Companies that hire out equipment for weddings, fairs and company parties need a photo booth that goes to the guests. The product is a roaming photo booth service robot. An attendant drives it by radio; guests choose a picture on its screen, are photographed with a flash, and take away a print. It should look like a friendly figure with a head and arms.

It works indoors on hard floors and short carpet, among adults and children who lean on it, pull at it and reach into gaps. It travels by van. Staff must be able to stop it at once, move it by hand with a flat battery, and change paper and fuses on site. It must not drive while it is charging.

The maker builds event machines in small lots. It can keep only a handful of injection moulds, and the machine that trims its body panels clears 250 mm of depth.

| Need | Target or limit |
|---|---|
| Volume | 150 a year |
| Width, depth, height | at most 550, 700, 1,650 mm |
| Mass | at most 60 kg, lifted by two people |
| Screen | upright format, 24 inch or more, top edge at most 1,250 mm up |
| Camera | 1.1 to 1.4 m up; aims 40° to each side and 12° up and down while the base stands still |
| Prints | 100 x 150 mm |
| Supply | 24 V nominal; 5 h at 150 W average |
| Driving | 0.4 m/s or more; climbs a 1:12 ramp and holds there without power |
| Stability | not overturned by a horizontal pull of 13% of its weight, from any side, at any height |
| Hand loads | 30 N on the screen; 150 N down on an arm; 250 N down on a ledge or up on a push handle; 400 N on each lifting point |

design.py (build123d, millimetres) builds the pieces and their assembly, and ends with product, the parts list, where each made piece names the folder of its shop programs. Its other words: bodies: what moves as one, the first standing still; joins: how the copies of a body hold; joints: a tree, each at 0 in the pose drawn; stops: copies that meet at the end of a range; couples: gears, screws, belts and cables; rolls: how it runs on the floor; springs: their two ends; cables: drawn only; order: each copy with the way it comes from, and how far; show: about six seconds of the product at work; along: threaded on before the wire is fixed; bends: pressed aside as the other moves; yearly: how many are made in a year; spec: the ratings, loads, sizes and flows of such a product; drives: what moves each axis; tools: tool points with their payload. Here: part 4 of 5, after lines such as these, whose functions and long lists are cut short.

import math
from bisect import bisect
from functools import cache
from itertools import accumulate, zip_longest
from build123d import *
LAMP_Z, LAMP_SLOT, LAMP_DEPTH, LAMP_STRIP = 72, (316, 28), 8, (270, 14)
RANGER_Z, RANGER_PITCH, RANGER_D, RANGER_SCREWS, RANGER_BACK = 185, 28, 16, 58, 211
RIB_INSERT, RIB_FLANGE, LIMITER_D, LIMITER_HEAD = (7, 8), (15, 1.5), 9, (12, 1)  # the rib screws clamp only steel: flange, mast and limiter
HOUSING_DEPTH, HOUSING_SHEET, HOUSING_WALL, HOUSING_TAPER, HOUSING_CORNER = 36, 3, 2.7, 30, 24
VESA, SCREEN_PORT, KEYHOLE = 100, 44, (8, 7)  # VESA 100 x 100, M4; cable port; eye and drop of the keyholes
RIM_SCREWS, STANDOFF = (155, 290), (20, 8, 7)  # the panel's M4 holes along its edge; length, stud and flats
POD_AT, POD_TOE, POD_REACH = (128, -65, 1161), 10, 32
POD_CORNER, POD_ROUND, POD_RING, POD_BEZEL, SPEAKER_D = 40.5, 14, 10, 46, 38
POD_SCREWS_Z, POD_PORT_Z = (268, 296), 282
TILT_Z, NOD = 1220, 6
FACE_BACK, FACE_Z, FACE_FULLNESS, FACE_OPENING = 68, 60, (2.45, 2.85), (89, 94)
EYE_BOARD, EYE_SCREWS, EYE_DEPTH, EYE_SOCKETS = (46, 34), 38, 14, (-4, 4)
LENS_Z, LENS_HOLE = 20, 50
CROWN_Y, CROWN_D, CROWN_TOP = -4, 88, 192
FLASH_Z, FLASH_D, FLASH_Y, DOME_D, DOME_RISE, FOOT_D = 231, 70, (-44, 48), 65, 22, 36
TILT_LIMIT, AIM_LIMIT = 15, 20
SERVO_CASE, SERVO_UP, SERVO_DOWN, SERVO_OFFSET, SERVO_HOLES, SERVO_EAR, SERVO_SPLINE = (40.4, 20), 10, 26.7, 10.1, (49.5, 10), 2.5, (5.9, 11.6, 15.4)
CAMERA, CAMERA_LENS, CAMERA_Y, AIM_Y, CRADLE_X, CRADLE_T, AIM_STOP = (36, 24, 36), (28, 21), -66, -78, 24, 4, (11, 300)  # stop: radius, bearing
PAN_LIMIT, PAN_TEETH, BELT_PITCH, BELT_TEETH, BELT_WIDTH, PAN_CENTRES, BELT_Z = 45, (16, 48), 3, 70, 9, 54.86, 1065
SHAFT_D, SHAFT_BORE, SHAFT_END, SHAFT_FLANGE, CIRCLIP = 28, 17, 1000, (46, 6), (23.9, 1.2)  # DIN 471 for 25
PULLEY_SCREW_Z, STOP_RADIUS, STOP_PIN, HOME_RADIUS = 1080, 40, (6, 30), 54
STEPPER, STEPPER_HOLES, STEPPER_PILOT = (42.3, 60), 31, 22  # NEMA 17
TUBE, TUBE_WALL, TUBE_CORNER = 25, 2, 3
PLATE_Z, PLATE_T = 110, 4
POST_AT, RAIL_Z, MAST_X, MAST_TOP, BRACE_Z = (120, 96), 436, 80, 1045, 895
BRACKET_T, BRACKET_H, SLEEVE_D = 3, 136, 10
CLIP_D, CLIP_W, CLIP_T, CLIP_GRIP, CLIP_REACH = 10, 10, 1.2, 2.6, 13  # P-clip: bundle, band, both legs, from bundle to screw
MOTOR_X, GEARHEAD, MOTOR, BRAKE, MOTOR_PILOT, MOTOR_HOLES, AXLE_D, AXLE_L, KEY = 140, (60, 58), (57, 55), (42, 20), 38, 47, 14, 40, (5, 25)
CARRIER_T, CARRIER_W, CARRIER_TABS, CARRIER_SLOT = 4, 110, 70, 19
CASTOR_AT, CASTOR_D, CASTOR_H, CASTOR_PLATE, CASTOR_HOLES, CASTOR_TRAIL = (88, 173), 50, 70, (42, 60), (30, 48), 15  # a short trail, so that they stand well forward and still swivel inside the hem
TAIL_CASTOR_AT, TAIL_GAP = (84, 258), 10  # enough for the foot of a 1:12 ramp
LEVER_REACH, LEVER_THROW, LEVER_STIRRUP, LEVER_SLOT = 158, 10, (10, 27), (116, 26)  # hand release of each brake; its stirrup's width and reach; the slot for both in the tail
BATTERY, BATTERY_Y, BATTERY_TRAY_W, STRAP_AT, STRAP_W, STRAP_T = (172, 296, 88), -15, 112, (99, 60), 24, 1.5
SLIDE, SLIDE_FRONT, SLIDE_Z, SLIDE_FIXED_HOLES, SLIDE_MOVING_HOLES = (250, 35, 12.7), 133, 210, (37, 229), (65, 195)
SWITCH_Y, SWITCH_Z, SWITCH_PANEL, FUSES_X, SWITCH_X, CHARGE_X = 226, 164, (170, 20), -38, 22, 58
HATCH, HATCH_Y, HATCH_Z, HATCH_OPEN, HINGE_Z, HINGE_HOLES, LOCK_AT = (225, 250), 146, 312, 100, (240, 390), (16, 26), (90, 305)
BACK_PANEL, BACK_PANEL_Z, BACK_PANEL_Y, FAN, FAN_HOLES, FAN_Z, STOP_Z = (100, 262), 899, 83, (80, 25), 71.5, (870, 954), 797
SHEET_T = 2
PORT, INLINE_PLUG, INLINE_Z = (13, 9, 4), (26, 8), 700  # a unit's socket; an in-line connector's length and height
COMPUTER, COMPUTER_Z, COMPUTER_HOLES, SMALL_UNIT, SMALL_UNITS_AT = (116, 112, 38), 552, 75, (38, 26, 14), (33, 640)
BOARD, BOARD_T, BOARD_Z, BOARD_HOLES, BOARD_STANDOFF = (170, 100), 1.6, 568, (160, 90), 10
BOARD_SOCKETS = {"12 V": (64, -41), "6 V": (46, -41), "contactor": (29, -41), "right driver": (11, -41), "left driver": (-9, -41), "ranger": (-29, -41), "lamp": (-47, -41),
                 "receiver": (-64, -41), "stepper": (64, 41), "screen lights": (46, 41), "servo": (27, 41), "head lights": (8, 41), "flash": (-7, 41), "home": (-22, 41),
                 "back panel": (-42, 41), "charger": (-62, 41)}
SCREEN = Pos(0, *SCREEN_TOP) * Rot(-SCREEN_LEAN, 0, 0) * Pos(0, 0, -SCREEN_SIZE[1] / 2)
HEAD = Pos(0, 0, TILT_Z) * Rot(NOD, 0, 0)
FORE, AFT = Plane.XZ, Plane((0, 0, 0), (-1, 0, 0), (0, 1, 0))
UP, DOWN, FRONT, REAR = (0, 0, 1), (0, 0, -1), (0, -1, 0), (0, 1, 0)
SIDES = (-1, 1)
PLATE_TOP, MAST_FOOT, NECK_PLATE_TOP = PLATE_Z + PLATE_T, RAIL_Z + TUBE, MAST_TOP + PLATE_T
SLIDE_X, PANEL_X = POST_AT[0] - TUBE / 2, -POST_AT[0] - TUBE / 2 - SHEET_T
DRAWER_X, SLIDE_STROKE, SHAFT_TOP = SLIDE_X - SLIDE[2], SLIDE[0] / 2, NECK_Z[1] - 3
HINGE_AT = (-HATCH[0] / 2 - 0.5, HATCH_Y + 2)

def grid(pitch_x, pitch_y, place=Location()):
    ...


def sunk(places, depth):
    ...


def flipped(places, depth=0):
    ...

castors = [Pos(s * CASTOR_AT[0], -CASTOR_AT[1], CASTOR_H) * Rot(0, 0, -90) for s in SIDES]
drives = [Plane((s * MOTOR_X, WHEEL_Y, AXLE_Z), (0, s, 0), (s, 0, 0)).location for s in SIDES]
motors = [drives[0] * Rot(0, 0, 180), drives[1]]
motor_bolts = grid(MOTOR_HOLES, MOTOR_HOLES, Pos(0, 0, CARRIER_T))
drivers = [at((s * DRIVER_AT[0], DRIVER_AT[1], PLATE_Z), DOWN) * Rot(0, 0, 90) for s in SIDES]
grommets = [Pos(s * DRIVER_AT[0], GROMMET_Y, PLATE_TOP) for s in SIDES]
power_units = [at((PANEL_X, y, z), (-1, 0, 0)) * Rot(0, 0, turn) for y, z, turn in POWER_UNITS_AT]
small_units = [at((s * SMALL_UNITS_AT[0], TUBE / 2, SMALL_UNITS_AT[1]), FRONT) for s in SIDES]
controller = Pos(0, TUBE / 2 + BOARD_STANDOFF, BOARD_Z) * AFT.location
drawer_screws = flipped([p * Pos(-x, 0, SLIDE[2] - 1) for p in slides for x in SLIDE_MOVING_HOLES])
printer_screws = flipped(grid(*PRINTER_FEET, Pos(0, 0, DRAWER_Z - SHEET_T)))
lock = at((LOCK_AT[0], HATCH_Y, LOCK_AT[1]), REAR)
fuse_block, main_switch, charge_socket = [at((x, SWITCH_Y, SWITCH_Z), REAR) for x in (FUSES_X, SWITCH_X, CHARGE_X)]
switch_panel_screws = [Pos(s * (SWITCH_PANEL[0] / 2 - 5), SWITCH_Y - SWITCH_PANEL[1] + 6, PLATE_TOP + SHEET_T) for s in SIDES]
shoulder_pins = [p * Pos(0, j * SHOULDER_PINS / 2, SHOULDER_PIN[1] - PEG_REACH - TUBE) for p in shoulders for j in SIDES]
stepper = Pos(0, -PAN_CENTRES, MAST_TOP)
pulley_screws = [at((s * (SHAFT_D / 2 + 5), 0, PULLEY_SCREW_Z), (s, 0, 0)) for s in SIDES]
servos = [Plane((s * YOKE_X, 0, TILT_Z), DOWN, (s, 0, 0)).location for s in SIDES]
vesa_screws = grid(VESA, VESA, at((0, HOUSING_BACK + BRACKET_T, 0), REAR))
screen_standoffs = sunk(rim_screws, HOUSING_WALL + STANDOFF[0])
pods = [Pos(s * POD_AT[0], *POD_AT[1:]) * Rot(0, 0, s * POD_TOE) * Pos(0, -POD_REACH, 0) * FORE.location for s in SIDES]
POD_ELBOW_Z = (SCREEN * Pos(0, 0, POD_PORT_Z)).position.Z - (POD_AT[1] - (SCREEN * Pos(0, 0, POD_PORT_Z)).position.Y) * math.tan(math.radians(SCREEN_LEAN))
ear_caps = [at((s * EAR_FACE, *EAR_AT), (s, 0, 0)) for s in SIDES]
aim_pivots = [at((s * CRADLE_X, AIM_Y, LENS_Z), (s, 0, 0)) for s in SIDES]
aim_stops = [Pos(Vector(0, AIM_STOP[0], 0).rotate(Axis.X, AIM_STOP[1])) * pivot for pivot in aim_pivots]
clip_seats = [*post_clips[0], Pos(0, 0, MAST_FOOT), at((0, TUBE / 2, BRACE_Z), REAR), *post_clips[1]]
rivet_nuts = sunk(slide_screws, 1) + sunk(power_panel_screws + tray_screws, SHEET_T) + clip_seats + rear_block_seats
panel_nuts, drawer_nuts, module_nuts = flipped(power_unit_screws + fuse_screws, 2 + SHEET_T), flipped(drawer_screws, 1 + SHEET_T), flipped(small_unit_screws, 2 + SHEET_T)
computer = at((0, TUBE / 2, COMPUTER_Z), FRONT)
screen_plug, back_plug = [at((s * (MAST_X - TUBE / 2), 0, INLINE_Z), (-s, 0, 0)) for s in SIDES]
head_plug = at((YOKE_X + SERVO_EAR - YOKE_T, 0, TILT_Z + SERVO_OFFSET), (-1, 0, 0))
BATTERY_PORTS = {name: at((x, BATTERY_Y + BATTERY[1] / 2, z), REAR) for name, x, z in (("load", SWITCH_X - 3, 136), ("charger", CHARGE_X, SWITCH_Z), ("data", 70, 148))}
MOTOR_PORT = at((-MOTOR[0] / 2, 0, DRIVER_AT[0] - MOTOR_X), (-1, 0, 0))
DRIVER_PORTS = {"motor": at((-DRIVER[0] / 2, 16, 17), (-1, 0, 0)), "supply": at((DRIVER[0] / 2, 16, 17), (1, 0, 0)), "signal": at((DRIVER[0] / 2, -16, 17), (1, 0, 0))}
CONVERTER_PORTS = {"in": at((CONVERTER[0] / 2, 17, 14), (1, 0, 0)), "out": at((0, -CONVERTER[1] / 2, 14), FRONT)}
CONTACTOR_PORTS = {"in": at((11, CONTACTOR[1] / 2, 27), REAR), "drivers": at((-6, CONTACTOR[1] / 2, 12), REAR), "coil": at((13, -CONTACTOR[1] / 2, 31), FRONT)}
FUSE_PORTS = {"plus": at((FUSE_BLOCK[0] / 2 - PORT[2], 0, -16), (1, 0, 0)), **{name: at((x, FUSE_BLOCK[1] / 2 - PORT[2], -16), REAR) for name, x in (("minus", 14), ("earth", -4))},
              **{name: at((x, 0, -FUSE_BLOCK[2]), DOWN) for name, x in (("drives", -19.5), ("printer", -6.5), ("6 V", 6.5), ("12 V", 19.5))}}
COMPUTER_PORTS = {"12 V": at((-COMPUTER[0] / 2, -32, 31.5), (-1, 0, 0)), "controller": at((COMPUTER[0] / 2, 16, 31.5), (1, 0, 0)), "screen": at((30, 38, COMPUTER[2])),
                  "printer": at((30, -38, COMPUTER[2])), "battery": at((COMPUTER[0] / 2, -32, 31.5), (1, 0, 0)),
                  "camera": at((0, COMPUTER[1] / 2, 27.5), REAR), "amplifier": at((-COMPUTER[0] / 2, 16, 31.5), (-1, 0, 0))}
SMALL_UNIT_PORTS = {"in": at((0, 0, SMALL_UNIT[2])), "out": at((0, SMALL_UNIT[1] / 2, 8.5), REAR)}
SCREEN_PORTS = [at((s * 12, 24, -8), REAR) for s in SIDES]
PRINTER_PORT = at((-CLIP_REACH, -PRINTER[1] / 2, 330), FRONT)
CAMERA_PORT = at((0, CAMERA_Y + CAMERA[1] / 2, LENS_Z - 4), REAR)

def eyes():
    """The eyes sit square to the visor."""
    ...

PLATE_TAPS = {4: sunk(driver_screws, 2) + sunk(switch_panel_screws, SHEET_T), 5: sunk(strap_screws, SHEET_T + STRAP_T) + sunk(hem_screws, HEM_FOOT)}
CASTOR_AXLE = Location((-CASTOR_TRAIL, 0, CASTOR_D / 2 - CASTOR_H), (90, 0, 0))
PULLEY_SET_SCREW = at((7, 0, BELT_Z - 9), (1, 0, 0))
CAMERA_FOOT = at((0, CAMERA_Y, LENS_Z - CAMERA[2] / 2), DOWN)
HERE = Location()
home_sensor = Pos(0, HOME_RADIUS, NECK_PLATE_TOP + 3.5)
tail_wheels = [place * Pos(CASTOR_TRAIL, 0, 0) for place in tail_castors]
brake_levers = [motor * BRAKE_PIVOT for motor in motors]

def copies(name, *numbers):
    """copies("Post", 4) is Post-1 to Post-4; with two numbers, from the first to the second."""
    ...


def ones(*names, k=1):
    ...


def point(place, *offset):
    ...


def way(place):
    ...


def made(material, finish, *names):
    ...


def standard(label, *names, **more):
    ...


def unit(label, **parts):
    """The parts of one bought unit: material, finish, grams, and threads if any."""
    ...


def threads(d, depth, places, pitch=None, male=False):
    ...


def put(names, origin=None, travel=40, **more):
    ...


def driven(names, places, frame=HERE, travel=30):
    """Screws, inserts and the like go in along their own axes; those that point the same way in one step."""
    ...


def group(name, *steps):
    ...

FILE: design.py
def lead(d, finish, *corners, body="frame"):
    """A cable through corners, which are rounded; a body's name among them says what carries the ones that follow."""
    stops = []
    for corner in corners:
        if isinstance(corner, str):
            body = corner
        else:
            stops.append((body, Vector(corner)))
    ways = [(b[1] - a[1]).normalized() for a, b in zip(stops, stops[1:])]
    through = [(*stops[0], ways[0])]
    for (body, p), u, v in zip(stops[1:], ways, ways[1:]):
        reach = 3.4 * d * math.tan(math.radians(u.get_angle(v)) / 2)
        through += [(body, p - u * reach, u), (body, p + v * reach, v)] if reach > 0.3 else [(body, p, v)]
    through.append((*stops[-1], ways[-1]))
    return {"d": d, "finish": finish, "through": [[b, [round(c, 2) for c in p], [round(c, 4) for c in u]] for b, p, u in through]}


def wires(finishes, corners, body):
    """Single wires side by side."""
    shifts = [Vector(0.6, 0.3, 0.45) * (2 * k + 1 - len(finishes)) for k in range(len(finishes))]
    return [lead(1.5, finish, *(c if isinstance(c, str) else Vector(c) + shift for c in corners), body=body) for shift, finish in zip(shifts, finishes)]


def pair(*corners, body="frame"):
    return wires((RED, BLACK), corners, body)


def with_data(*corners):
    return wires((RED, GREEN, BLACK), corners, "frame")


def socket(name, out):
    """From a socket of the controller board to a point out behind it."""
    return [point(controller, *BOARD_SOCKETS[name], z) for z in (BOARD_T, out - TUBE / 2 - BOARD_STANDOFF)]


def over(name, out, z):
    """From a socket, up or down to z."""
    ends = socket(name, out)
    return [*ends, (ends[1][0], out, z)]


def eye_socket(eye, k):
    return [point(HEAD * eyes()[eye], 0, EYE_SOCKETS[k], -z) for z in (EYE_DEPTH + BOARD_T, 30)]


def in_screen(*corners):
    return [point(SCREEN, *c) for c in corners]


def in_head(*corners):
    return [point(HEAD, *c) for c in corners]


def clipped(k, across, out, along):
    """A point by the eye of one of the cable clips."""
    return point(clip_seats[k], across - CLIP_REACH, along, CLIP_D / 2 + CLIP_T + out)


def up_the_neck(x, y, top):
    """From the clip on the brace; above it the leads twist with the head."""
    return [clipped(3, x, y, 60), clipped(3, x, y, -25), (x, y, SHAFT_END - 25), "neck", (x, y, SHAFT_END + 40), (x, y, top)]


def port(place, reach, across=0):
    """From a unit's socket straight out."""
    return [point(place, across, 0, z) for z in (0, reach)]


def inline(connector, z, across=0):
    """From an in-line connector up or down to z."""
    x, y, middle = point(connector, across, 0, INLINE_PLUG[1] / 2)
    return [(x, y, middle + math.copysign(INLINE_PLUG[0] / 2, z - middle)), (x, y, z)]


def down_a_post(first, i, j):
    """Through the two clips on a post."""
    return [clipped(first + 1, 2.2 * i, 2.2 * j, 30), clipped(first, 2.2 * i, 2.2 * j, -30)]


def down_the_left(name, out, i, j, first=0):
    top, foot = down_a_post(first, i, j)
    return [*over(name, out, 468 + out / 8), (top[0], out, 468 + out / 8), top, foot]


def to_driver(k, name, across, z):
    """Down through a grommet to a wheel driver."""
    x, y, _ = point(grommets[k], across, 0, 0)
    end, near = port(drivers[k] * DRIVER_PORTS[name], 25)
    return [(x, y, z), (x, y, near[2]), near, end]


def to_printer(across):
    """Through the clip on the cross beam, then in a loop that lets the drawer right out."""
    x, _, z = clipped(2, across, 0, 0)
    return [(x, 24, z), (x, -165, z), (x, -178, 250), (x, -140, 250), "drawer", *port(PRINTER_PORT, 20, across)[::-1]]


BLACK, RED, GREEN, GREY = "black rubber", "red plastic", "green plastic", "grey plastic"
WHITE, OPAL, TURQUOISE = "#f2f2f4 paint", "#fff6d8 plastic", "#2fd8d4 plastic"
HAND = ("right", "left")
UNIT_X, LOOP_Z = PANEL_X - 14, 620
converter_24, contactor, converter_12, converter_6 = power_units
LEAN, BEHIND, LOOK = way(SCREEN * FORE.location), way(SCREEN * AFT.location), way(HEAD * FORE.location)
CROWNWARD, BACKWARD = way(HEAD), way(HEAD * AFT.location)

pieces = {
    **made("ABS", WHITE, "Front skirt", "Rear skirt", "Tail cap", "Front torso", "Rear torso", "Service bezel", "Shoulder mount", "Shoulder cover", "Head cover"),
    **made("ABS", "black plastic", "Screen housing"),
    **made("acrylic", "#060608 plastic", "Visor"),
    **made("acrylic", OPAL, "Light frame"),
    **made("PA12", WHITE, "Head shell", "Crown", "Flash barrel", "Front collar", "Rear collar", "Neck sleeve", "Left arm", "Right arm",
           "Pod shell", "Pod stalk", "Pod bezel", "Lamp tray", "Back panel"),
    **made("PA12", "white plastic", "Left hem block", "Right hem block", "Left rear block", "Right rear block", "Skirt tab", "Torso tab", "Front waist rib", "Rear waist rib", "Chest rib", "Ranger mount",
           "Left chest post", "Right chest post", "Neck pulley"),
    **made("PA12", OPAL, "Face rim"),
    **made("PA12", "black plastic", "Flash foot", "Skid shoe"),
    **made("resin", OPAL, "Eye ring", "Ear cap", "Flash dome"),
    **made("resin", "#060608 plastic", "Pupil", "Lens hood"),
    **made("resin", TURQUOISE, "Pod ring"),
    **made("mild steel S235", "black paint", "Chassis plate", "Post", "Side rail", "Cross beam", "Mast", "Mast brace", "Left screen bracket", "Right screen bracket", "Neck plate",
           "Motor carrier", "Skirt post", "Lifting bar", "Handle stud", "Skid"),
    **made("mild steel S235", "zinc steel", "Yoke", "Camera cradle"),
    **made("steel DC01", "zinc steel", "Battery tray", "Battery strap", "Drawer", "Drawer angle", "Power panel", "Switch panel"),
    **made("aluminium 5052-H32", "aluminium", "Electronics tray", "Head frame"),
    **made("aluminium 5052-H32", WHITE, "Hatch", "Print tray"),
    **made("aluminium 6061-T6", "aluminium", "Wheel hub", "Bearing housing", "Bearing spacer", "Neck shaft", "Trunnion", "Idle trunnion", "Bearing cap"),
    **made("spring steel", "blackened steel", "Balance spring"),
    **made("foam", "black foam", "Battery pad"),
    **made("FR4", "green", "Controller board"),
    **made("FR4", "black", "Eye board"),
    **standard("ISO4762 M6x16", "Castor bolt", "Axle screw"),
    **standard("ISO4762 M6x45", "Shoulder bolt"),
    **standard("ISO4762 M8x25", "Handle screw"),
    **standard("ISO10511 M4", "Fan nut", "Anchor nut"),
    **standard("CLINCH M4", "Panel nut", "Drawer nut"),
    **standard("CLINCH M3", "Module nut", "Hatch nut"),
    **standard("ISO7040 M6", "Shoulder nut"),
    **standard("ISO7089 M5", "Hem washer", "Rib washer"),
    **standard("ISO7089 M4", "Rear block washer"),
    **standard("ISO4762 M5x12", "Wheel bolt", "Motor bolt"),
    **standard("ISO4762 M5x10", "Strap screw"),
    **standard("ISO4762 M5x16", "Hem screw"),
    **standard("ISO4762 M5x45", "Rib screw"),
    **standard("ISO4762 M4x6", "Tilt stop"),
    **standard("ISO4762 M4x10", "Pulley screw"),
    **standard("ISO4762 M4x12", "Screen screw", "Yoke screw"),
    **standard("ISO4762 M4x40", "Flash screw"),
    **standard("ISO4762 M3x8", "Stepper screw", "Cover screw"),
    **standard("ISO4762 M3x12", "Ranger screw", finish="blackened steel"),
    **standard("ISO4762 M3x16", "Trunnion screw"),
    **standard("ISO4762 M3x20", "Servo screw"),
    **standard("ISO7380 M4x5", "Drawer screw"),
    **standard("ISO7380 M4x6", "Driver screw", "Unit screw", "Switch panel screw"),
    **standard("ISO7380 M4x8", "Printer screw", "Computer screw", "Pod screw", "Frame screw", "Aim screw", "Rim screw"),
    **standard("ISO7380 M4x10", "Angle screw"),
    **standard("ISO7380 M4x12", "Neck bolt", "Panel screw", "Slide screw", "Tray screw", "Clip screw"),
    **standard("ISO7380 M4x20", "Rear block screw"),
    **standard("ISO7380 M4x35", "Fan screw"),
    **standard("ISO7380 M3x5", "Hatch screw"),
    **standard("ISO7380 M3x6", "Board screw", "Module screw", "Print tray screw"),
    **standard("ISO4026 M3x5", "Set screw"),
    **standard("ISO4026 M3x8", "Aim stop"),
    **standard("ISO4035 M8x1", "Sensor nut"),
    **standard("TAPPING 2.9x9.5", "Hinge screw", "Lamp screw"),
    **standard("TAPPING 2.2x6.5", "Eye screw"),
    **standard("INSERT M4x6", "Pod insert", "Frame insert", "Flash insert"),
    **standard("INSERT M3x6", "Cover insert"),
    **standard("STANDOFF M3x10", "Board standoff"),
    **standard("NYLON M4", "Friction washer"),
    **standard("DIN137 M4", "Wave washer"),
    **standard("MAGNET 6x3", "Home magnet"),
    **standard("BEARING 6805", "Neck bearing outer", "Neck bearing inner"),
    **standard("BEARING 6801", "Tilt bearing outer", "Tilt bearing inner"),
    **unit("large washer ISO 7094 M6, 22 x 2", Axle_washer=("steel", "zinc steel", 5)),
    **unit("large washer M6, 22 x 2", Shoulder_washer=("steel", "zinc steel", 5)),
    **unit("headed compression limiter M6, 10 x 29, head 16 x 1.5, knurled, steel", Crush_sleeve=("steel", "zinc steel", 12)),
    **unit("headed compression limiter M5, 9 x 7.5, head 12 x 1, knurled, steel", Rib_limiter=("steel", "zinc steel", 2.7)),
    **unit("flanged insert nut M5, barrel 7 x 8, flange 15 x 1.5, knurled, steel", Rib_insert=("steel", "zinc steel", 3, threads(5, RIB_INSERT[1] + RIB_FLANGE[1], [Pos(0, 0, RIB_FLANGE[1])]))),
    **unit("grooved pin ISO 8740, 10 x 32", Shoulder_pin=("steel", "steel", 19)),
    **unit("bridge handle, 160 between holes, for M8 socket screws, 1500 N", Handle=("PA6-GF30", "black plastic", 110)),
    **unit("anchor for an extension spring, eye type, M4 x 10, 6 x 13", Spring_anchor=("stainless steel 303", "steel", 2.5, threads(4, 10, [HERE], male=True))),
    **unit("mudguard washer M3, 15 x 1.2", Trunnion_washer=("steel", "zinc steel", 1.6)),
    **unit("blind rivet nut M4, countersunk head, knurled, sheet 1.5-3.5, steel", Rivet_nut=("steel", "zinc steel", 1.4, threads(4, 6, [Pos(0, 0, -5)]))),
    **unit("grooved pin ISO 8740, 6 x 30", Stop_pin=("steel", "steel", 7)),
    **standard("nylon P-clip 10 mm, 10 wide, M4, black", "Cable clip", material="PA6", finish="black plastic", grams=0.85, flexible=True),
    **unit("self-adhesive rubber foot 16 x 8", Drawer_buffer=("rubber", "black rubber", 1.6)),
    **standard("external circlip DIN 471, 25 x 1.2", "Circlip", material="spring steel", finish="blackened steel", grams=2, flexible=True),
    **unit("parallel key DIN 6885 A 5 x 5 x 25", Key=("steel C45", "steel", 5)),
    **standard("tapered push-in rubber grommet, 20 mm hole, bore 15, 4 mm panel", "Grommet", material="rubber", finish="black rubber", grams=2.3, flexible=True),
    **unit("male-female hexagon standoff M4 x 20 + 8, 7 across flats, brass",
           Screen_standoff=("brass", "brass", 7.2, threads(4, STANDOFF[1] - 1.05, [Pos(0, 0, -1.05)], male=True) + threads(4, STANDOFF[1], [Pos(0, 0, STANDOFF[0])]))),
    **unit("in-line connector pair, 7 poles, 3 A, keyed and latched", Screen_connector=("PA6", "black plastic", 4)),
    **unit("in-line connector pair, 5 poles, 3 A, keyed and latched", Back_connector=("PA6", "black plastic", 3)),
    **unit("in-line connector pair, 4 poles, 3 A, keyed and latched", Head_connector=("PA6", "black plastic", 2.5)),
    **unit("hexagon standoff M6 x 40, steel", Pillar=("steel", "zinc steel", 20, threads(6, PLATE_Z - CASTOR_H, flipped([HERE])))),
    **unit("hexagon standoff M6 x 30, steel", Tail_pillar=("steel", "zinc steel", 15, threads(6, PLATE_Z - CASTOR_H - TAIL_GAP, flipped([HERE])))),
    **unit("socket screw M6 x 16, extra-low head 10 x 1.5, 10.9", Pillar_screw=("alloy steel 10.9", "blackened steel", 4, threads(6, 16, [HERE], male=True))),  # the battery clears its head
    **unit("camera screw 1/4-20 x 9", Camera_screw=("stainless steel 304", "steel", 4, threads(6.35, 9, [HERE], 1.27, True))),
    **unit("swivel castor, top plate 60 x 42, 50 x 20 rubber, trail 15, 40 kg", Castor_plate=("steel", "zinc steel", 69), Castor_fork=("steel", "zinc steel", 93), Castor_wheel=("rubber", "dark grey rubber", 33)),
    **unit("fixed castor, top plate 60 x 60, 50 x 20 rubber, 40 kg", Tail_castor=("steel", "zinc steel", 115), Tail_wheel=("rubber", "dark grey rubber", 33)),
    **unit("brushless planetary gear motor 60 mm, 24 V 60 W 3.8 A, 50:1, 60 rpm, Hall sensors, spring-applied brake 0.06 N m with a latching hand release and its switch",
           Brake_lever=("steel", "red paint", 60),
           Gearmotor=("steel", "black paint", 1780, threads(5, 12, sunk(motor_bolts, CARRIER_T))),
           Gearmotor_shaft=("alloy steel 42CrMo4", "ground steel", 90, threads(6, 16, [Pos(0, 0, AXLE_L)]))),
    **unit("drive wheel 150 x 40, rubber on aluminium, 4 holes on 46", Wheel_centre=("aluminium 6061-T6", "aluminium", 290), Tyre=("rubber", "dark grey rubber", 290)),
    **unit("brushless motor driver 24 V 10 A, Hall inputs, with braking, ramps and an output for a holding brake", Motor_driver=("aluminium", "black paint", 180)),
    **unit("LiFePO4 battery pack 25.6 V 36 Ah with protection, 25 A fuse, thermistor, gauge with USB port, and a charge port behind its own diode and 5 A fuse",
           Battery=("ABS", "#2456b8 plastic", 7500)),
    **unit("blade fuse block 32 V for a panel, 4 ways (15, 7.5, 3, 7.5 A), with lid and minus bar", Fuse_block=("PBT-GF30", "black plastic", 90)),
    **unit("contactor 40 A 24 V DC, 2 poles, coil 12 V 2 W", Contactor=("PBT-GF30", "black plastic", 110)),
    "Converter 24 V": {"bought": "DC-DC buck-boost converter 18-36 V to 24 V 6 A, regulated to 1%, short-circuit proof", "material": "aluminium", "finish": "aluminium", "grams": 190},
    "Converter 12 V": {"bought": "DC-DC converter 24 V to 12 V 15 A, short-circuit proof", "material": "aluminium", "finish": "aluminium", "grams": 190},
    "Converter 6 V": {"bought": "DC-DC converter 24 V to 6 V 10 A, short-circuit proof, with a 12 V enable input", "material": "aluminium", "finish": "aluminium", "grams": 170},
    **unit("telescopic rail 35 x 250 on balls, full extension, with end stops and access holes, 25 kg", Slide_outer=("steel", "zinc steel", 92), Slide_middle=("steel", "zinc steel", 88), Slide_inner=("steel", "zinc steel", 70)),
    **unit("dye-sublimation photo printer 100 x 150, 24 V 100 W, with media", Printer=("ABS", "dark grey plastic", 6500, threads(4, 9, sunk(printer_screws, SHEET_T)))),
    **unit("mini computer 12 V 36 W, with mobile data", Computer=("aluminium", "dark grey paint", 550, threads(4, 7, flipped(grid(COMPUTER_HOLES, COMPUTER_HOLES))))),
    **unit("USB audio amplifier 5 V, 2 x 3 W", Amplifier=("ABS", "black plastic", 20)),
    **unit("radio receiver 2.4 GHz 5 V, with fail-safe", Radio_receiver=("ABS", "black plastic", 15)),
    **unit("ultrasonic ranger 5 V, 4 m", Ranger=("ABS", "black plastic", 20, threads(3, 8, [Pos(s * RANGER_SCREWS / 2, 0, 0) for s in SIDES]))),
    **unit("Hall proximity switch M8, 5 V", Home_sensor=("brass", "nickel", 10, threads(8, 20, [HERE], 1, True))),
    **unit("hybrid stepper motor, NEMA 17 face, 60 long, D shaft 5, 1.4 A, 0.65 N m", Stepper=("steel", "black paint", 460, threads(3, 4.5, grid(STEPPER_HOLES, STEPPER_HOLES))),
           Stepper_shaft=("stainless steel 303", "ground steel", 7)),
    **unit("HTD 3M pulley, 16 teeth for a 9 mm belt, two flanges, bore 5", Motor_pulley=("aluminium 6061-T6", "aluminium", 8, threads(3, 5, [PULLEY_SET_SCREW * Pos(0, 0, 0.5)]))),
    **standard("timing belt round-tooth 3 mm, 9 wide, endless, 210 long, 70 teeth", "Belt", material="rubber", finish="black rubber", grams=5, flexible=True),
    **unit("hobby servo standard 65 g, digital, 270 deg, 3.2 N m, run at 6 V", Tilt_servo=("PA6-GF30", "black plastic", 63),
           Servo_output=("steel", "steel", 2, threads(3, 8, [Pos(0, 0, SERVO_SPLINE[2])]))),
    **unit("USB camera 8 megapixel with wide lens, 5 V 2 W", Camera=("aluminium", "#08080a paint", 110, threads(6.35, 6, [CAMERA_FOOT], 1.27))),
    **unit("LED flash module 12 V 2 W mean, pulsed at 2.5 A, on a heat sink", Flash_lamp=("aluminium", "aluminium", 55)),
    **unit("open-frame touchscreen 27 inch, 12 V 30 W, VESA 100 and eight M4 along its edge",
           Touchscreen=("glass", "#08080c plastic", 4900, threads(4, 9, sunk(vesa_screws, HOUSING_WALL + BRACKET_T) + screen_standoffs))),
    **unit("addressable LED strip 12 V 12 W, 8 wide, 2 m", Screen_lights=("PVC", "white plastic", 45)),
    **unit("side-bending LED strip 12 V 4 W, 4 x 6, 0.65 m", Face_lights=("PVC", "white plastic", 20)),
    **unit("LED strip 12 V 2 W in a ribbed clear sleeve, 14 wide", Lamp_strip=("PVC", "#dfe3ea plastic", 20)),
    **unit("LED ring 12 V 1 W, 58 x 47", Pod_lights=("FR4", "white plastic", 5)),
    **unit("full-range loudspeaker 38 x 18, 4 ohm, 3 W", Loudspeaker=("steel", "black paint", 35), Loudspeaker_cone=("aluminium", "dark grey paint", 1)),
    **unit("axial fan 80 x 80 x 25, 12 V 2 W, 64 m3/h", Fan_frame=("PBT-GF30", "black plastic", 44), Fan_rotor=("PBT-GF30", "black plastic", 30)),
    **unit("wire finger guard for an 80 mm fan", Fan_guard=("steel", "chrome", 12)),
    **unit("mushroom emergency stop switch for a 22 mm hole, twist release, 2 NC, 10 A", Stop_button_body=("PA6", "yellow plastic", 14, threads(22, 20, [HERE], 1.5, True)),
           Stop_button_head=("PA6", "red plastic", 14), Stop_button_nut=("PA6", "grey plastic", 4, threads(22, 6, flipped([HERE]), 1.5)), Stop_button_contacts=("PA6", "grey plastic", 28)),
    **unit("latching push switch 22 mm, 24 V DC 25 A", Main_switch=("stainless steel 304", "stainless steel", 35, threads(22, 35, [HERE], 1, True)),
           Switch_nut=("brass", "nickel", 4, threads(22, 3, flipped([HERE]), 1))),
    **unit("circular connector GX16, 3 poles, 7 A, panel socket with female contacts", Charge_socket=("zinc", "nickel", 10, threads(16, 15, [HERE], 1, True)),
           Socket_nut=("brass", "nickel", 3, threads(16, 3, flipped([HERE]), 1))),
    **unit("small steel hinge 40 x 25 x 1, 2 screws a leaf", Hinge_fixed_leaf=("steel", "zinc steel", 6), Hinge_moving_leaf=("steel", "zinc steel", 5)),
    **unit("quarter-turn cabinet lock M16 x 16, cam 30, keyed alike", Lock_barrel=("zinc", "chrome", 14, threads(16, 16, [HERE], 1, True)), Lock_nut=("steel", "zinc steel", 3, threads(16, 3, flipped([HERE]), 1)),
           Lock_plug=("zinc", "chrome", 10), Lock_cam=("steel", "zinc steel", 8)),
}
pieces["Chassis plate"]["threads"] = [thread for d, places in PLATE_TAPS.items() for thread in threads(d, PLATE_T, places)]

bodies = {
    "frame": [],
    **{f"castor {k}": [f"Castor fork-{k}"] for k in (1, 2)},
    **{f"castor wheel {k}": [f"Castor wheel-{k}"] for k in (1, 2)},
    **{f"tail wheel {k}": [f"Tail wheel-{k}"] for k in (1, 2)},
    **{f"{hand} brake release": [f"Brake lever-{k}"] for k, hand in enumerate(HAND, 1)},
    **{f"{hand} wheel": [*ones("Gearmotor shaft", "Key", "Wheel hub", "Wheel centre", "Tyre", "Axle washer", "Axle screw", k=k), *copies("Wheel bolt", 4 * k - 3, 4 * k)] for k, hand in enumerate(HAND, 1)},
    **{f"{hand} rail": [f"Slide middle-{k}"] for k, hand in enumerate(HAND, 1)},
    "drawer": [*ones("Drawer", "Drawer angle", "Printer"), *copies("Slide inner", 2), *copies("Drawer nut", 4), *copies("Drawer screw", 4), *copies("Printer screw", 2), *copies("Angle screw", 2)],
    "hatch": [*ones("Hatch", "Print tray", "Lock barrel", "Lock nut"), *copies("Hatch nut", 8), *copies("Hatch screw", 4), *copies("Print tray screw", 4),
              *(c for name in ("Hinge moving leaf", "Drawer buffer") for c in copies(name, 2))],
    "lock": ones("Lock plug", "Lock cam"),
    "stepper rotor": ones("Stepper shaft", "Motor pulley", "Set screw"),
    "neck": [*ones("Neck shaft", "Circlip", "Neck pulley", "Stop pin", "Home magnet", "Neck sleeve", "Yoke", "Tilt servo", "Head connector", "Spring anchor", "Anchor nut", "Balance spring"), *copies("Yoke screw", 4), *copies("Servo screw", 8),
             *(c for name in ("Neck bearing inner", "Pulley screw", "Tilt stop", "Bearing cap", "Tilt bearing outer") for c in copies(name, 2))],
    "head": [*ones("Head frame", "Head shell", "Head cover", "Face rim", "Face lights", "Visor", "Lens hood", "Crown", "Flash foot", "Flash barrel", "Flash dome", "Flash lamp"),
             *ones("Servo output", "Trunnion", "Idle trunnion"), *ones("Spring anchor", "Anchor nut", k=2),
             *(c for name in ("Tilt bearing inner", "Trunnion washer", "Trunnion screw", "Eye ring", "Pupil", "Eye board", "Ear cap", "Lamp screw",
                              "Flash insert", "Flash screw") for c in copies(name, 2)),
             *(c for name in ("Frame insert", "Frame screw", "Cover insert", "Cover screw", "Eye screw") for c in copies(name, 4))],
    "camera": [*ones("Camera cradle", "Camera", "Camera screw"), *(c for name in ("Friction washer", "Wave washer", "Aim screw", "Aim stop") for c in copies(name, 2))],
}


def joined(how, host, *others):
    return [[other, host, how] for other in others]


NUT_TUBES = [*(f"Post-{k}" for k in (3, 1, 4, 2, 1, 1, 3, 3)), *(f"Mast-{k}" for k in (1, 1, 2, 2)), "Post-2", "Post-2", "Cross beam-1", "Mast brace-1",
             "Post-4", "Post-4", *copies("Skirt post", 2)]
# The screws of running gear, neck, trunnions and camera pivots go in with medium threadlocker; it is not listed as a join
# The rib screws are tightened to 3 N m
# Blocks, ribs and posts are primed and screwed to a jig that copies the frame, and each shell is bonded onto them there; the methacrylate fills up to 2 mm
joins = [
    *joined("weld", "Chassis plate-1", *copies("Post", 4), *copies("Skirt post", 2), *copies("Motor carrier", 2), *copies("Lifting bar", 2), *copies("Skid", 2)),  # all MIG fillets, in a jig
    *joined("weld", "Side rail-1", "Post-1", "Post-3", "Cross beam-1"),
    *joined("weld", "Side rail-2", "Post-2", "Post-4", "Cross beam-1"),
    *joined("weld", "Mast-1", "Cross beam-1", "Mast brace-1", "Right screen bracket-1", "Neck plate-1", "Handle stud-1"),
    *joined("weld", "Mast-2", "Cross beam-1", "Mast brace-1", "Left screen bracket-1", "Neck plate-1", "Handle stud-2"),
    *joined("glue", "Front skirt-1", *ones("Left hem block", "Right hem block", "Skirt tab", "Front waist rib", "Lamp tray", "Ranger mount")),
    *joined("glue", "Rear skirt-1", "Skirt tab-2", *ones("Left rear block", "Right rear block", "Rear waist rib", "Service bezel")),
    *joined("glue", "Tail cap-1", *ones("Left rear block", "Right rear block", "Service bezel")),
    *joined("glue", "Front torso-1", *ones("Torso tab", "Chest rib", "Front collar")),
    *joined("glue", "Rear torso-1", "Torso tab-2", *ones("Back panel", "Left chest post", "Right chest post", "Rear collar")),
    *joined("glue", "Lamp tray-1", "Lamp strip-1"),
    *joined("glue", "Hatch-1", *copies("Drawer buffer", 2)),
    *joined("glue", "Light frame-1", "Screen housing-1", "Screen lights-1"),
    *joined("glue", "Head shell-1", "Face rim-1", "Face lights-1", *copies("Ear cap", 2)),
    *joined("glue", "Visor-1", "Face rim-1", "Lens hood-1", *copies("Eye ring", 2)),
    ["Screen connector-1", "Mast-1", "glue"], ["Back connector-1", "Mast-2", "glue"], ["Head connector-1", "Yoke-1", "glue"],  # self-adhesive bases
    *joined("glue", "Flash barrel-1", "Flash dome-1"),
    *joined("glue", "Neck pulley-1", "Home magnet-1"),
    *joined("glue", "Shoulder mount-1", "Right arm-1", "Shoulder cover-1"),
    *joined("glue", "Shoulder mount-2", "Left arm-1", "Shoulder cover-2"),
    *joined("glue", "Shoulder cover-1", "Right arm-1"),
    *joined("glue", "Shoulder cover-2", "Left arm-1"),
    *([f"{a}-{k}", f"{b}-{k}", "glue"] for k in (1, 2) for a, b in (("Pod shell", "Pod stalk"), ("Pod ring", "Pod shell"), ("Pod bezel", "Pod ring"), ("Pod lights", "Pod ring"),
                                                                  ("Loudspeaker", "Pod bezel"), ("Pupil", "Eye ring"), ("Battery pad", "Battery strap"))),
    *([f"Skid shoe-{k}", f"Skid-{k}", "glue"] for k in (1, 2)),  # primer and methacrylate; the toe is masked, and stands on the shoe's sole
    ["Tilt bearing inner-1", "Trunnion-1", "press"], ["Tilt bearing inner-2", "Idle trunnion-1", "press"],
    *([f"{a}-{k}", f"{b}-{k}", "press"] for k in (1, 2) for a, b in (("Tilt bearing outer", "Bearing cap"), ("Crush sleeve", "Shoulder mount"))),
    *joined("press", "Bearing housing-1", *copies("Neck bearing outer", 2)),
    *joined("press", "Neck shaft-1", *copies("Neck bearing inner", 2)),
    *joined("press", "Mast-1", *copies("Shoulder pin", 2)),
    *joined("press", "Mast-2", *copies("Shoulder pin", 3, 4)),
    *joined("press", "Rear waist rib-1", *copies("Rib limiter", 2)),
    ["Rib limiter-3", "Right chest post-1", "press"], ["Rib limiter-4", "Left chest post-1", "press"],
    *joined("press", "Neck pulley-1", "Stop pin-1"),
    *joined("press", "Electronics tray-1", *copies("Board standoff", 5), *copies("Module nut", 4)),  # self-clinching, as are the next five
    *joined("press", "Power panel-1", *copies("Panel nut", 8)),
    *joined("press", "Switch panel-1", *copies("Panel nut", 9, 10)),
    *joined("press", "Drawer-1", *copies("Drawer nut", 2)),
    *joined("press", "Drawer angle-1", *copies("Drawer nut", 3, 4)),
    *joined("press", "Hatch-1", *copies("Hatch nut", 8)),
    *([nut, tube, "crimp"] for nut, tube in zip(copies("Rivet nut", len(rivet_nuts)), NUT_TUBES)),  # upset from one side
    *joined("press", "Front waist rib-1", *copies("Rib insert", 2)),  # all inserts are knurled and melted in
    *joined("press", "Chest rib-1", *copies("Rib insert", 3, 4)),
    *joined("press", "Pod stalk-1", *copies("Pod insert", 2)),
    *joined("press", "Pod stalk-2", *copies("Pod insert", 3, 4)),
    *joined("press", "Head shell-1", *copies("Frame insert", 4), *copies("Cover insert", 4)),
    *joined("press", "Flash barrel-1", *copies("Flash insert", 2)),
]


def joint(name, kind, on, moves, place, axis, span=None, **more):
    return {"name": name, "type": kind, "on": on, "moves": moves, "at": point(place), "axis": list(axis), **({"range": list(span)} if span else {}), **more}


joints = [
    *(joint(f"{hand} wheel", "hinge", "frame", f"{hand} wheel", place, (1, 0, 0)) for hand, place in zip(HAND, drives)),
    *(joint(f"{hand} brake release", "hinge", "frame", f"{hand} brake release", brake_levers[k - 1], way(brake_levers[k - 1]), (-LEVER_THROW, 0), holds_by=ones("Brake lever", "Gearmotor", k=k))
      for k, hand in enumerate(HAND, 1)),
    *(joint(f"castor swivel {k}", "hinge", "frame", f"castor {k}", place * Pos(0, 0, -8), UP) for k, place in enumerate(castors, 1)),
    *(joint(f"castor wheel {k}", "hinge", f"castor {k}", f"castor wheel {k}", place * CASTOR_AXLE, (1, 0, 0)) for k, place in enumerate(castors, 1)),
    *(joint(f"tail wheel {k}", "hinge", "frame", f"tail wheel {k}", place * CASTOR_AXLE, (1, 0, 0)) for k, place in enumerate(tail_wheels, 1)),
    joint("head pan", "hinge", "frame", "neck", Pos(0, 0, MAST_TOP), UP, (-PAN_LIMIT, PAN_LIMIT)),
    joint("stepper rotor", "hinge", "frame", "stepper rotor", stepper, UP),
    joint("head tilt", "hinge", "neck", "head", HEAD, (1, 0, 0), (-TILT_LIMIT - NOD, TILT_LIMIT - NOD)),
    joint("camera aim", "hinge", "head", "camera", HEAD * Pos(0, AIM_Y, LENS_Z), (1, 0, 0), (-AIM_LIMIT, AIM_LIMIT), holds_by=["Friction washer-1", "Head frame-1"]),
    joint("hatch", "hinge", "frame", "hatch", Pos(*HINGE_AT, HATCH_Z), UP, (0, HATCH_OPEN), after={"lock": 90}, holds_by="hand"),
    joint("lock", "hinge", "hatch", "lock", lock, REAR, (0, 90)),
    *(joint(f"{hand} rail", "slide", "frame", f"{hand} rail", Pos(s * SLIDE_X, 0, SLIDE_Z), REAR, (0, SLIDE_STROKE), after={"lock": 90, "hatch": HATCH_OPEN}) for hand, s in zip(HAND, SIDES)),
    joint("drawer", "slide", "left rail", "drawer", Pos(0, 0, SLIDE_Z), REAR, (0, SLIDE_STROKE), after={"lock": 90, "hatch": HATCH_OPEN, "right rail": SLIDE_STROKE, "left rail": SLIDE_STROKE}),  # it runs on both rails
]


def drive_steps(k):
    s = SIDES[k - 1]
    out = (s, 0, 0)
    return [put(ones("Gearmotor", "Gearmotor shaft", "Brake lever", k=k), path=[[-4 * s, 0, 0], [0, 0, -80]]), put(copies("Motor bolt", 4 * k - 3, 4 * k), out),
            put(f"Key-{k}", path=[[0, 4 * s, 0], [60 * s, 0, 0]]), put(f"Wheel hub-{k}", out, 60), put(ones("Wheel centre", "Tyre", k=k), out, 80),
            put(copies("Wheel bolt", 4 * k - 3, 4 * k), out), put(f"Axle washer-{k}", out), put(f"Axle screw-{k}", out)]


def castor(k):
    return put(ones("Castor plate", "Castor fork", "Castor wheel", k=k), DOWN)


def pod_steps(k):
    front = way(pods[k - 1])
    back = [-v for v in front]
    return [group(f"pod face {k}", put(f"Pod ring-{k}"), put(f"Pod bezel-{k}", front), put(ones("Loudspeaker", "Loudspeaker cone", k=k), back), put(f"Pod lights-{k}", back)),
            group(f"pod {k}", put(f"Pod stalk-{k}"), put(copies("Pod insert", 2 * k - 1, 2 * k), LEAN), put(f"Pod shell-{k}", UP), put(f"@pod face {k}", front))]


def tilt_steps(k, *more):
    out, inward = (SIDES[k - 1], 0, 0), (-SIDES[k - 1], 0, 0)
    return [group(f"bearing cap {k}", put(f"Bearing cap-{k}"), put(ones("Tilt bearing outer", "Tilt bearing inner", k=k), inward), *(put(name, inward) for name in more)),
            put(f"@bearing cap {k}", out), put(copies("Servo screw", 4 * k - 3, 4 * k), out)]


def eye_steps(k):
    front = way(HEAD * eyes()[k - 1])
    back = [-v for v in front]
    return [group(f"eye {k}", put(f"Eye ring-{k}"), put(f"Pupil-{k}", front), put(f"Eye board-{k}", back), put(copies("Eye screw", 2 * k - 1, 2 * k), back)), put(f"@eye {k}", back, 60)]


order = [
    put("Chassis plate-1"), put(copies("Skid", 2), DOWN), put(copies("Motor carrier", 2) + copies("Lifting bar", 2), DOWN),
    put(copies("Post", 4) + copies("Skirt post", 2), UP), put(copies("Side rail", 2), UP), put("Cross beam-1", UP), put(copies("Mast", 2), UP), put("Mast brace-1", REAR),
    put(ones("Right screen bracket", "Left screen bracket"), FRONT, 240), put("Neck plate-1", UP), put(copies("Handle stud", 2), REAR), *driven(copies("Shoulder pin", 4), shoulder_pins),
    *driven(copies("Rivet nut", len(rivet_nuts)), rivet_nuts), *driven(copies("Cable clip", 6), clip_seats), *driven(copies("Clip screw", 6), clip_seats), put(copies("Grommet", 2), UP),
    put("Screen connector-1", (1, 0, 0)), put("Back connector-1", (-1, 0, 0)),
    put(copies("Skid shoe", 2), DOWN), put(copies("Pillar", 8) + copies("Tail pillar", 8), DOWN), put(copies("Pillar screw", 16), UP),
    castor(1), castor(2), *(put(ones("Tail castor", "Tail wheel", k=k), DOWN) for k in (1, 2)), put(copies("Castor bolt", 16), DOWN, 70),
    *drive_steps(1), *drive_steps(2), put(copies("Motor driver", 2), DOWN), put(copies("Driver screw", 4), DOWN),
    group("power panel", put("Power panel-1"), *driven(copies("Panel nut", 8), panel_nuts), put(ones("Converter 24 V", "Contactor", "Converter 12 V", "Converter 6 V"), (-1, 0, 0)), put(copies("Unit screw", 8), (-1, 0, 0))),
    put("@power panel", (-1, 0, 0), 120), put(copies("Panel screw", 4), (-1, 0, 0)),
    put("Battery tray-1", UP), put("Battery-1", path=[[0, 0, 20], [0, 400, 0]]),
    *(group(f"strap {k}", put(f"Battery strap-{k}"), put(f"Battery pad-{k}", DOWN, 110)) for k in (1, 2)), put("@strap 1", UP, 110), put("@strap 2", UP, 110), put(copies("Strap screw", 4), UP, 110),
    group("switch panel", put("Switch panel-1"), put(copies("Panel nut", 9, 10), FRONT), put(ones("Fuse block", "Main switch", "Charge socket"), REAR, 50), put(copies("Unit screw", 9, 10), REAR),
          put(ones("Switch nut", "Socket nut"), FRONT, 50)),
    put("@switch panel", UP, 80), put(copies("Switch panel screw", 2), UP, 80),
    *(put(ones("Slide outer", "Slide middle", "Slide inner", k=k), REAR, 360) for k in (1, 2)),
    *(put(copies("Slide screw", 2 * k - 1, 2 * k), path=[[-45 * s, 0, 0], [0, 0, 100], [0, 300, 0]]) for k, s in enumerate(SIDES, 1)),
    group("drawer angle", put("Drawer angle-1"), *driven(copies("Drawer nut", 3, 4), drawer_nuts[2:])),
    group("drawer", put("Drawer-1"), *driven(copies("Drawer nut", 2), drawer_nuts), put("Printer-1", UP), put("@drawer angle", DOWN), put(copies("Printer screw", 2) + copies("Angle screw", 2), DOWN, 50)),
    put("@drawer", REAR, 360), *driven(copies("Drawer screw", 4), drawer_screws, travel=140),
    group("electronics", put("Electronics tray-1"), put(copies("Board standoff", 5), FRONT), put(copies("Module nut", 4), REAR), put(ones("Computer", "Amplifier", "Radio receiver"), FRONT),
          put(copies("Computer screw", 4), REAR), put(copies("Module screw", 4), FRONT), put("Controller board-1", REAR), put(copies("Board screw", 5), REAR)),
    put("@electronics", REAR, 120), put(copies("Tray screw", 4), REAR),
    group("neck bearings", put("Bearing housing-1"), put(ones("Neck bearing outer", "Neck bearing inner"), UP, 50), put("Bearing spacer-1", UP, 50), put(ones("Neck bearing outer", "Neck bearing inner", k=2), UP)),
    put("@neck bearings", path=[[0, 0, -10], [0, 120, 0]]), put(copies("Neck bolt", 4), UP),
    put(ones("Stepper", "Stepper shaft"), path=[[0, 0, -30], [0, -60, 0]]), put(copies("Stepper screw", 4), UP),
    put("Home sensor-1", UP), put("Sensor nut-1", UP), put("Sensor nut-2", DOWN),
    group("neck shaft", put("Neck shaft-1"), put("Neck pulley-1", DOWN, 100), *driven(copies("Pulley screw", 2), pulley_screws), put("Stop pin-1", UP), put("Home magnet-1", DOWN)),
    put("@neck shaft", UP, 80), put("Circlip-1", DOWN), put("Motor pulley-1", UP), put("Set screw-1", (1, 0, 0), 20),
    put("Belt-1", in_place="wound"),  # the endless belt is dropped over the shaft's flange, takes the motor's pulley with it, and is tightened in the stepper's slots
    group("front waist", put("Front waist rib-1"), put(copies("Rib insert", 2), REAR)),
    group("front skirt", put("Front skirt-1"), put(ones("Left hem block", "Right hem block"), REAR, 150), put("Skirt tab-1", REAR), put("@front waist", REAR, 120),
          put(ones("Lamp tray", "Ranger mount"), REAR, 260), put("Lamp strip-1", FRONT), put("Ranger-1", REAR, 240), put(copies("Ranger screw", 2), FRONT)),
    put("@front skirt", FRONT, 300), put(copies("Hem washer", 2), UP), put(copies("Hem screw", 2), UP),
    *(step for k, (s, arm) in enumerate(zip(SIDES, ("Right arm-1", "Left arm-1")), 1) for step in (
        group(f"arm {k}", put(f"Shoulder mount-{k}"), put(f"Crush sleeve-{k}", (s, 0, 0), 100), put(arm, (s, 0, 0)), put(f"Shoulder cover-{k}", (s, 0, 0))), put(f"@arm {k}", (s, 0, 0), 60),
        put(f"Shoulder bolt-{k}", (s, 0, 0), 150), put(f"Shoulder washer-{k}", (-s, 0, 0), 20), put(f"Shoulder nut-{k}", (-s, 0, 0), 20))),

    group("chest rib", put("Chest rib-1"), put(copies("Rib insert", 3, 4), REAR)),
    group("front torso", put("Front torso-1"), put("Torso tab-1", REAR), put("@chest rib", REAR, 110), put("Front collar-1", UP)),
    put("@front torso", FRONT, 260),
    *pod_steps(1), *pod_steps(2),
    group("touchscreen", put("Touchscreen-1"), put(copies("Screen standoff", 8), BEHIND)),
    group("screen", put("Screen housing-1"), put("@pod 1", BEHIND), put("@pod 2", BEHIND), put(copies("Pod screw", 4), LEAN, 50),
          put("Light frame-1", LEAN), put("Screen lights-1", LEAN), put("@touchscreen", LEAN, 60), put(copies("Rim screw", 8) + copies("Screen screw", 2), BEHIND)),
    put("@screen", path=[[KEYHOLE[1] * v for v in way(SCREEN)], [8 * v for v in LEAN], [0, -200, 0]]), put(copies("Screen screw", 3, 4), BEHIND, 420),
    group("hatch", put("Hatch-1"), put(copies("Hatch nut", 8), FRONT), put(copies("Drawer buffer", 2), FRONT), put("Print tray-1", REAR), put(copies("Print tray screw", 4), REAR, 100),
          *(put(ones("Hinge fixed leaf", "Hinge moving leaf", k=k), REAR) for k in (1, 2)), put(copies("Hatch screw", 4), REAR, 100),
          put(ones("Lock barrel", "Lock plug"), REAR), put("Lock nut-1", FRONT)),
    group("service bezel", put("Service bezel-1"), put("@hatch", REAR, 170), put(copies("Hinge screw", 4), REAR, 120), put("Lock cam-1", FRONT)),
    group("rear waist", put("Rear waist rib-1"), put(copies("Rib limiter", 2), REAR, 100)),
    group("rear skirt", put("Rear skirt-1"), put("Tail cap-1", REAR), put(ones("Left rear block", "Right rear block"), FRONT, 150), put("Skirt tab-2", FRONT), put("@rear waist", FRONT, 120),
          put("@service bezel", REAR, 180)),
    put("@rear skirt", REAR, 330), put(copies("Rear block washer", 2) + copies("Rib washer", 2), REAR, 120), put(copies("Rear block screw", 2) + copies("Rib screw", 2), REAR, 120),
    group("back panel", put("Back panel-1"), *(put(ones("Fan frame", "Fan rotor", k=k), FRONT, 80) for k in (1, 2)), put(copies("Fan screw", 8), REAR),
          put(copies("Fan guard", 2), FRONT), put(copies("Fan nut", 8), FRONT), put(ones("Stop button body", "Stop button head"), REAR), put("Stop button nut-1", FRONT, 70), put("Stop button contacts-1", FRONT, 70)),
    group("rear torso", put("Rear torso-1"), put("Torso tab-2", FRONT), put("@back panel", FRONT, 140), put(ones("Left chest post", "Right chest post"), FRONT, 110), put(copies("Rib limiter", 3, 4), REAR, 100),
          put("Rear collar-1", UP)),
    put("@rear torso", REAR, 200), put(copies("Rib washer", 3, 4), REAR, 120), put(copies("Rib screw", 3, 4), REAR, 120), put("Handle-1", REAR), put(copies("Handle screw", 2), REAR, 70),
    put("Neck sleeve-1", UP, 70), put("Yoke-1", UP), put(copies("Yoke screw", 4), UP, 90), put("Head connector-1", (-1, 0, 0), 15),
    put(ones("Tilt servo", "Servo output"), (-1, 0, 0), 50), put("Trunnion-1", (-1, 0, 0)), *tilt_steps(1), *tilt_steps(2, "Idle trunnion-1"),
    put("Spring anchor-1", (1, 0, 0)), put("Anchor nut-1", (-1, 0, 0), 15),
    group("camera", put("Camera cradle-1"), put("Camera-1", CROWNWARD), put("Camera screw-1", [-v for v in CROWNWARD])),
    group("head frame", put("Head frame-1"), put("@camera", LOOK), put(copies("Friction washer", 2), LOOK), *driven(copies("Wave washer", 2), aim_pivots, HEAD), *driven(copies("Aim screw", 2), aim_pivots, HEAD),
          *driven(copies("Aim stop", 2), aim_stops, HEAD), put("Spring anchor-2", (-1, 0, 0)), put("Anchor nut-2", (1, 0, 0))),
    put("@head frame", CROWNWARD, 70), *driven(copies("Tilt stop", 2), servos), *driven(copies("Trunnion washer", 2), servos), *driven(copies("Trunnion screw", 2), servos),
    put("Balance spring-1", UP, 12),
    group("visor", put("Visor-1"), put("Lens hood-1", LOOK), *eye_steps(1), *eye_steps(2)),
    group("flash", put("Flash barrel-1"), put(copies("Flash insert", 2), [-v for v in CROWNWARD]), put("Flash lamp-1", LOOK, 50), put(copies("Lamp screw", 2), LOOK, 50), put("Flash dome-1", LOOK)),
    group("head", put("Head shell-1"), put(copies("Frame insert", 4), BACKWARD, 90), put(copies("Cover insert", 4), BACKWARD), *driven(copies("Ear cap", 2), ear_caps, HEAD),
          put("Crown-1", CROWNWARD), put("Flash foot-1", CROWNWARD), put("@flash", CROWNWARD), put(copies("Flash screw", 2), [-v for v in CROWNWARD], 220),
          put("Face lights-1", LOOK), put("Face rim-1", LOOK), put("@visor", LOOK, 60)),
    put("@head", path=[[12 * f - 2 * u for f, u in zip(LOOK, CROWNWARD)], [210 * f for f in LOOK]]), put(copies("Frame screw", 4), BACKWARD, 90), put("Head cover-1", BACKWARD, 80), put(copies("Cover screw", 4), BACKWARD, 80),
]

# Rails: the battery gives 25.6 V (20 to 29.2), 25 A at most, through the main switch to the fuse block; every return goes to its minus bar.
#   Drives, 15 A fuse: contactor, then a driver for each wheel motor (3.8 A rated, 7.6 A peak); one cable to each motor has its phases, Hall sensors, brake coil and release switch.
#   24 V, 6 A buck-boost converter, 7.5 A fuse: printer (4.2 A).
#   12 V, 15 A converter, 7.5 A fuse: computer (3 A), touchscreen (2.5 A), controller board (6 A peak, with its own 7 A fuse).
#   6 V, 10 A converter, 3 A fuse: through the controller board to the tilt servo (3 A at stall), which has its own potentiometer. The third core of its lead is its enable line.
#   5 V: the controller's own for ranger, home sensor and radio receiver; the computer's USB for camera and amplifier.
#   Charger, 29.2 V 4 A: to the pack's charge port, whose diode keeps the socket dead. Its plug links the third pole to minus, and the controller then keeps the contactor open.
# The pack's gauge reports to the computer, which shows the charge, warns at 20% and shuts down at 10%; 5 h at 150 W take 81% of its 922 Wh.
# The controller board drives the stepper (A4988, 1.4 A), the flash, the lights (the screen's by a green data wire) and the fans, and gives the wheel drivers speed (ramped at 0.5 m/s2), direction and brake. No two of its sockets take the same plug.
# The stop button's contacts lie in series with the contactor's coil, the stepper's supply and the 6 V converter's enable line, so it cuts wheels, pan and tilt; the computer stays on.
# Loss of radio opens the contactor too. Parked or on the charger, only the wheels are dead: the head still pans and tilts, and without supply its spring holds it where it is.
# Each wheel driver holds its motor's brake open; without supply the springs close it, and the two hold 80 N at the floor, nearly twice the pull on a 1:12 ramp.
# With both levers in the tail pushed apart the robot rolls by its handle, switched off or flat; a driver does not run while its motor's release switch is open.
# A red wire has its black return; a sheathed cable is drawn as one strand, and its plugs by their sockets
cables = [
    lead(4.5, RED, *port(BATTERY_PORTS["load"], SWITCH_Y - 25 - BATTERY_Y - BATTERY[1] / 2, 3), point(main_switch, 0, 11, -25)),
    lead(4.5, RED, point(main_switch, -11, 0, -16), point(fuse_block * FUSE_PORTS["plus"])),
    lead(4.5, BLACK, *port(BATTERY_PORTS["load"], 36, -4), *port(fuse_block * FUSE_PORTS["minus"], 22)[::-1]),
    lead(3, BLACK, *port(fuse_block * FUSE_PORTS["earth"], 28), *port(switch_panel_screws[0] * Pos(0, 0, 2.2), 12)[::-1]),  # minus bar to frame
    lead(4, GREY, point(BATTERY_PORTS["charger"]), point(charge_socket, 0, 0, -15)),
    lead(3, GREY, *down_the_left("charger", 84, 1, 0, 4), (139, 130, 172), (120, SWITCH_Y - 11, SWITCH_Z), point(charge_socket, 8, 0, -11)),
    lead(3, BLACK, *port(BATTERY_PORTS["data"], 42), (122, 175, 150), (135, 112, 168), *down_a_post(4, -1, 0)[::-1], (137, 81, 495), (120, 20, 505), *port(computer * COMPUTER_PORTS["battery"], 50)[::-1]),
    lead(6, BLACK, *port(fuse_block * FUSE_PORTS["drives"], 38), (-142, 164, 168), (-161.5, 80, 200), *port(contactor * CONTACTOR_PORTS["in"], 68)[::-1]),
    lead(5, BLACK, *port(fuse_block * FUSE_PORTS["printer"], 45), (-137, 157, SWITCH_Z), (UNIT_X - 3, 80, 200), *port(converter_24 * CONVERTER_PORTS["in"], 52)[::-1]),
    lead(4, BLACK, *port(fuse_block * FUSE_PORTS["6 V"], 52), (-110, 150, SWITCH_Z), (-139, 134, 176), (-141, 134, 340), (-162, 70, 432), *port(converter_6 * CONVERTER_PORTS["in"], 36)[::-1]),
    lead(5, BLACK, *port(fuse_block * FUSE_PORTS["12 V"], 58), (-100, 144, 160), (-139, 122, 160), (-139, 122, 300), *port(converter_12 * CONVERTER_PORTS["in"], 40)[::-1]),
    *(lead(5, BLACK, *port(contactor * CONTACTOR_PORTS["drivers"], drop, across), (UNIT_X, -160, 268 - drop), *to_driver(k, "supply", -3.5, 268 - drop))
      for k, (drop, across) in enumerate(((50, -4.5), (96, 4.5)))),
    *(lead(6, BLACK, *port(driver * DRIVER_PORTS["motor"], 35), *port(motor * MOTOR_PORT, 35)[::-1]) for driver, motor in zip(drivers, motors)),
    lead(5, BLACK, *port(converter_24 * CONVERTER_PORTS["out"], 40), (-178, 98, 320), (-178, 24, MAST_FOOT + 6), *to_printer(-2.3)),
    lead(4, BLACK, *port(converter_12 * CONVERTER_PORTS["out"], 84, -12), *port(computer * COMPUTER_PORTS["12 V"], 62)[::-1]),
    lead(4, BLACK, *port(converter_12 * CONVERTER_PORTS["out"], 94), (-122, -8, 590), (-90, -35, 650), (-12, -50, 700), *port(SCREEN * SCREEN_PORTS[0], 116)[::-1]),
    lead(5, BLACK, *over("12 V", 55, 490), *port(converter_12 * CONVERTER_PORTS["out"], 94, 12)[::-1]),
    lead(4, BLACK, *over("6 V", 64, 478), (-158, 64, 478), (-158, -60, 478), (UNIT_X, -109, 420), *port(converter_6 * CONVERTER_PORTS["out"], 38)[::-1]),
    lead(3, GREY, *over("contactor", 72, 468), (-166, 72, 468), *port(contactor * CONTACTOR_PORTS["coil"], 88)[::-1]),
    *(lead(3, GREY, *down_the_left(name, out, 1, j), (138, -160, z), *to_driver(k, "signal", 3.5, z - 35))
      for k, (name, out, j, z) in enumerate((("right driver", 74, -1, 190), ("left driver", 62, 1, 175)))),
    lead(3, GREY, *down_the_left("ranger", 52, -1, -1), (135, -160, 215), (0, -191, RANGER_Z), (0, 8 - RANGER_BACK, RANGER_Z)),
    *pair(*down_the_left("lamp", 42, -1, 1), (145, -155, 160), (60, -200, 150), (0, -212, 140), (0, -212, LAMP_Z + 5), (0, -219.2, LAMP_Z + 5)),
    lead(3, GREY, *socket("receiver", 40), (104, 40, 540), (104, -36, 610), *port(small_units[1] * SMALL_UNIT_PORTS["in"], 34)[::-1]),
    lead(3.5, GREY, point(controller, -BOARD[0] / 2, 0, 4), (128, 26.5, BOARD_Z), *port(computer * COMPUTER_PORTS["controller"], 70)[::-1]),  # USB
    lead(6, BLACK, *port(computer * COMPUTER_PORTS["screen"], 60), (12, -56, 700), *port(SCREEN * SCREEN_PORTS[1], 116)[::-1]),  # video and touch
    lead(4, BLACK, *port(computer * COMPUTER_PORTS["printer"], 50), (30, -75.5, MAST_FOOT + 6), (30, 24, MAST_FOOT + 6), *to_printer(2.5)),
    lead(4, BLACK, *port(computer * COMPUTER_PORTS["camera"], 92), *up_the_neck(0, -2.8, TILT_Z - 2), "camera", *port(HEAD * CAMERA_PORT, 20)[::-1]),
    lead(3, BLACK, *port(computer * COMPUTER_PORTS["amplifier"], 54), (-105, -62, 610), *port(small_units[0] * SMALL_UNIT_PORTS["in"], 60)[::-1]),
    *(lead(2.5, BLACK, *port(small_units[0] * SMALL_UNIT_PORTS["out"], 14, 8 * s), *inline(screen_plug, 673, -4 - 3 * s)[::-1]) for s in SIDES),
    *(lead(2.5, BLACK, *inline(screen_plug, 724, -4 - 3 * s), *in_screen((8 * s, 150, 8), (8 * s, 30, 8), (s * (POD_AT[0] - 10), 30, 240), (s * POD_AT[0], 24, POD_PORT_Z)),
           (s * POD_AT[0], POD_AT[1], POD_ELBOW_Z), (s * POD_AT[0], *POD_AT[1:]), point(pod, 0, 0, -20)) for s, pod in zip(SIDES, pods)),  # loudspeakers
    *(wire for s, pod in zip(SIDES, pods) for wire in pair(*in_screen(*((s * POD_AT[0] + 2, y, z) for y, z in ((12, 313.9), (24, 313.9), (24, POD_PORT_Z)))),
                                                           *((s * POD_AT[0] + 2, POD_AT[1], z) for z in (POD_ELBOW_Z, POD_AT[2] - 18)), point(pod, 2, -25, -21), point(pod, 2, -26, -POD_RING - 4.5))),
    *with_data(*over("screen lights", 36, 674), *inline(screen_plug, 674, 6)[::-1]),
    *with_data(*inline(screen_plug, 728, 6), *in_screen((0, 165, -10), (0, 30, -10), (0, 30, -240), (12, 20, -270), (12, 20, -313.5), (12, 12, -313.9))),
    lead(4, GREY, *over("stepper", 44, 680), (-35, 20, 740), (-35, -45, 900), (-10, -PAN_CENTRES, 940), (-10, -PAN_CENTRES, MAST_TOP - STEPPER[1])),
    lead(3, GREY, *over("home", 42, 700), (30, 42, 1016), (0, HOME_RADIUS, 1016), point(home_sensor, 0, 0, -20)),
    lead(4, GREY, *over("back panel", 45, 672), *inline(back_plug, 672)[::-1]),
    # stop button and fans: their leads hang in loops, on which the rear torso can be drawn back 300 to reach their connector
    *pair(*inline(back_plug, 727, 4), (42, 60, 727), (42, 60, LOOP_Z), (12, 70, LOOP_Z), (12, 70, 740), (12, 45, 765), (12, 45, STOP_Z - 10)),
    *pair(*inline(back_plug, 731, -3), (56, 62, 731), (56, 70, LOOP_Z), (30, 82, LOOP_Z), (30, 76, 720), (56, 64, 770), (56, 64, FAN_Z[0]), (FAN[0] / 2, 64, FAN_Z[0])),
    *pair((FAN[0] / 2, 72, FAN_Z[0]), (52, 72, FAN_Z[0]), (52, 64, FAN_Z[1]), (FAN[0] / 2, 64, FAN_Z[1])),
    lead(2.5, GREY, *over("servo", 40, 680), *up_the_neck(-3.6, 0, 1194), (-12, 0, 1203), (-12, 0, TILT_Z - SERVO_OFFSET)),
    *(wire for name, x, y, across in (("head lights", 3, 0.6, -3), ("flash", 0, 3.2, 3)) for wire in pair(*over(name, 42, 690), *up_the_neck(x, y, 1203), *inline(head_plug, 1207, across)[::-1])),
    *pair(*inline(head_plug, TILT_Z + 55, -3), "head", *in_head((-10, -35, 100), (-22, -66, 100)), *eye_socket(0, 0)[::-1], body="neck"),
    *pair(*eye_socket(0, 1), *eye_socket(1, 0)[::-1], body="head"),
    *pair(*eye_socket(1, 1), *in_head((0, -61, FACE_Z + 80), (0, -61, FACE_Z + 99), (0, -FACE_BACK, FACE_Z + 99)), body="head"),
    *pair(*inline(head_plug, TILT_Z + 55, 3), "head", *in_head((0, 20, 95), (0, CROWN_Y, 130), (0, CROWN_Y, FLASH_Z - 8), (0, FLASH_Y[0] + 32, FLASH_Z)), body="neck"),
]
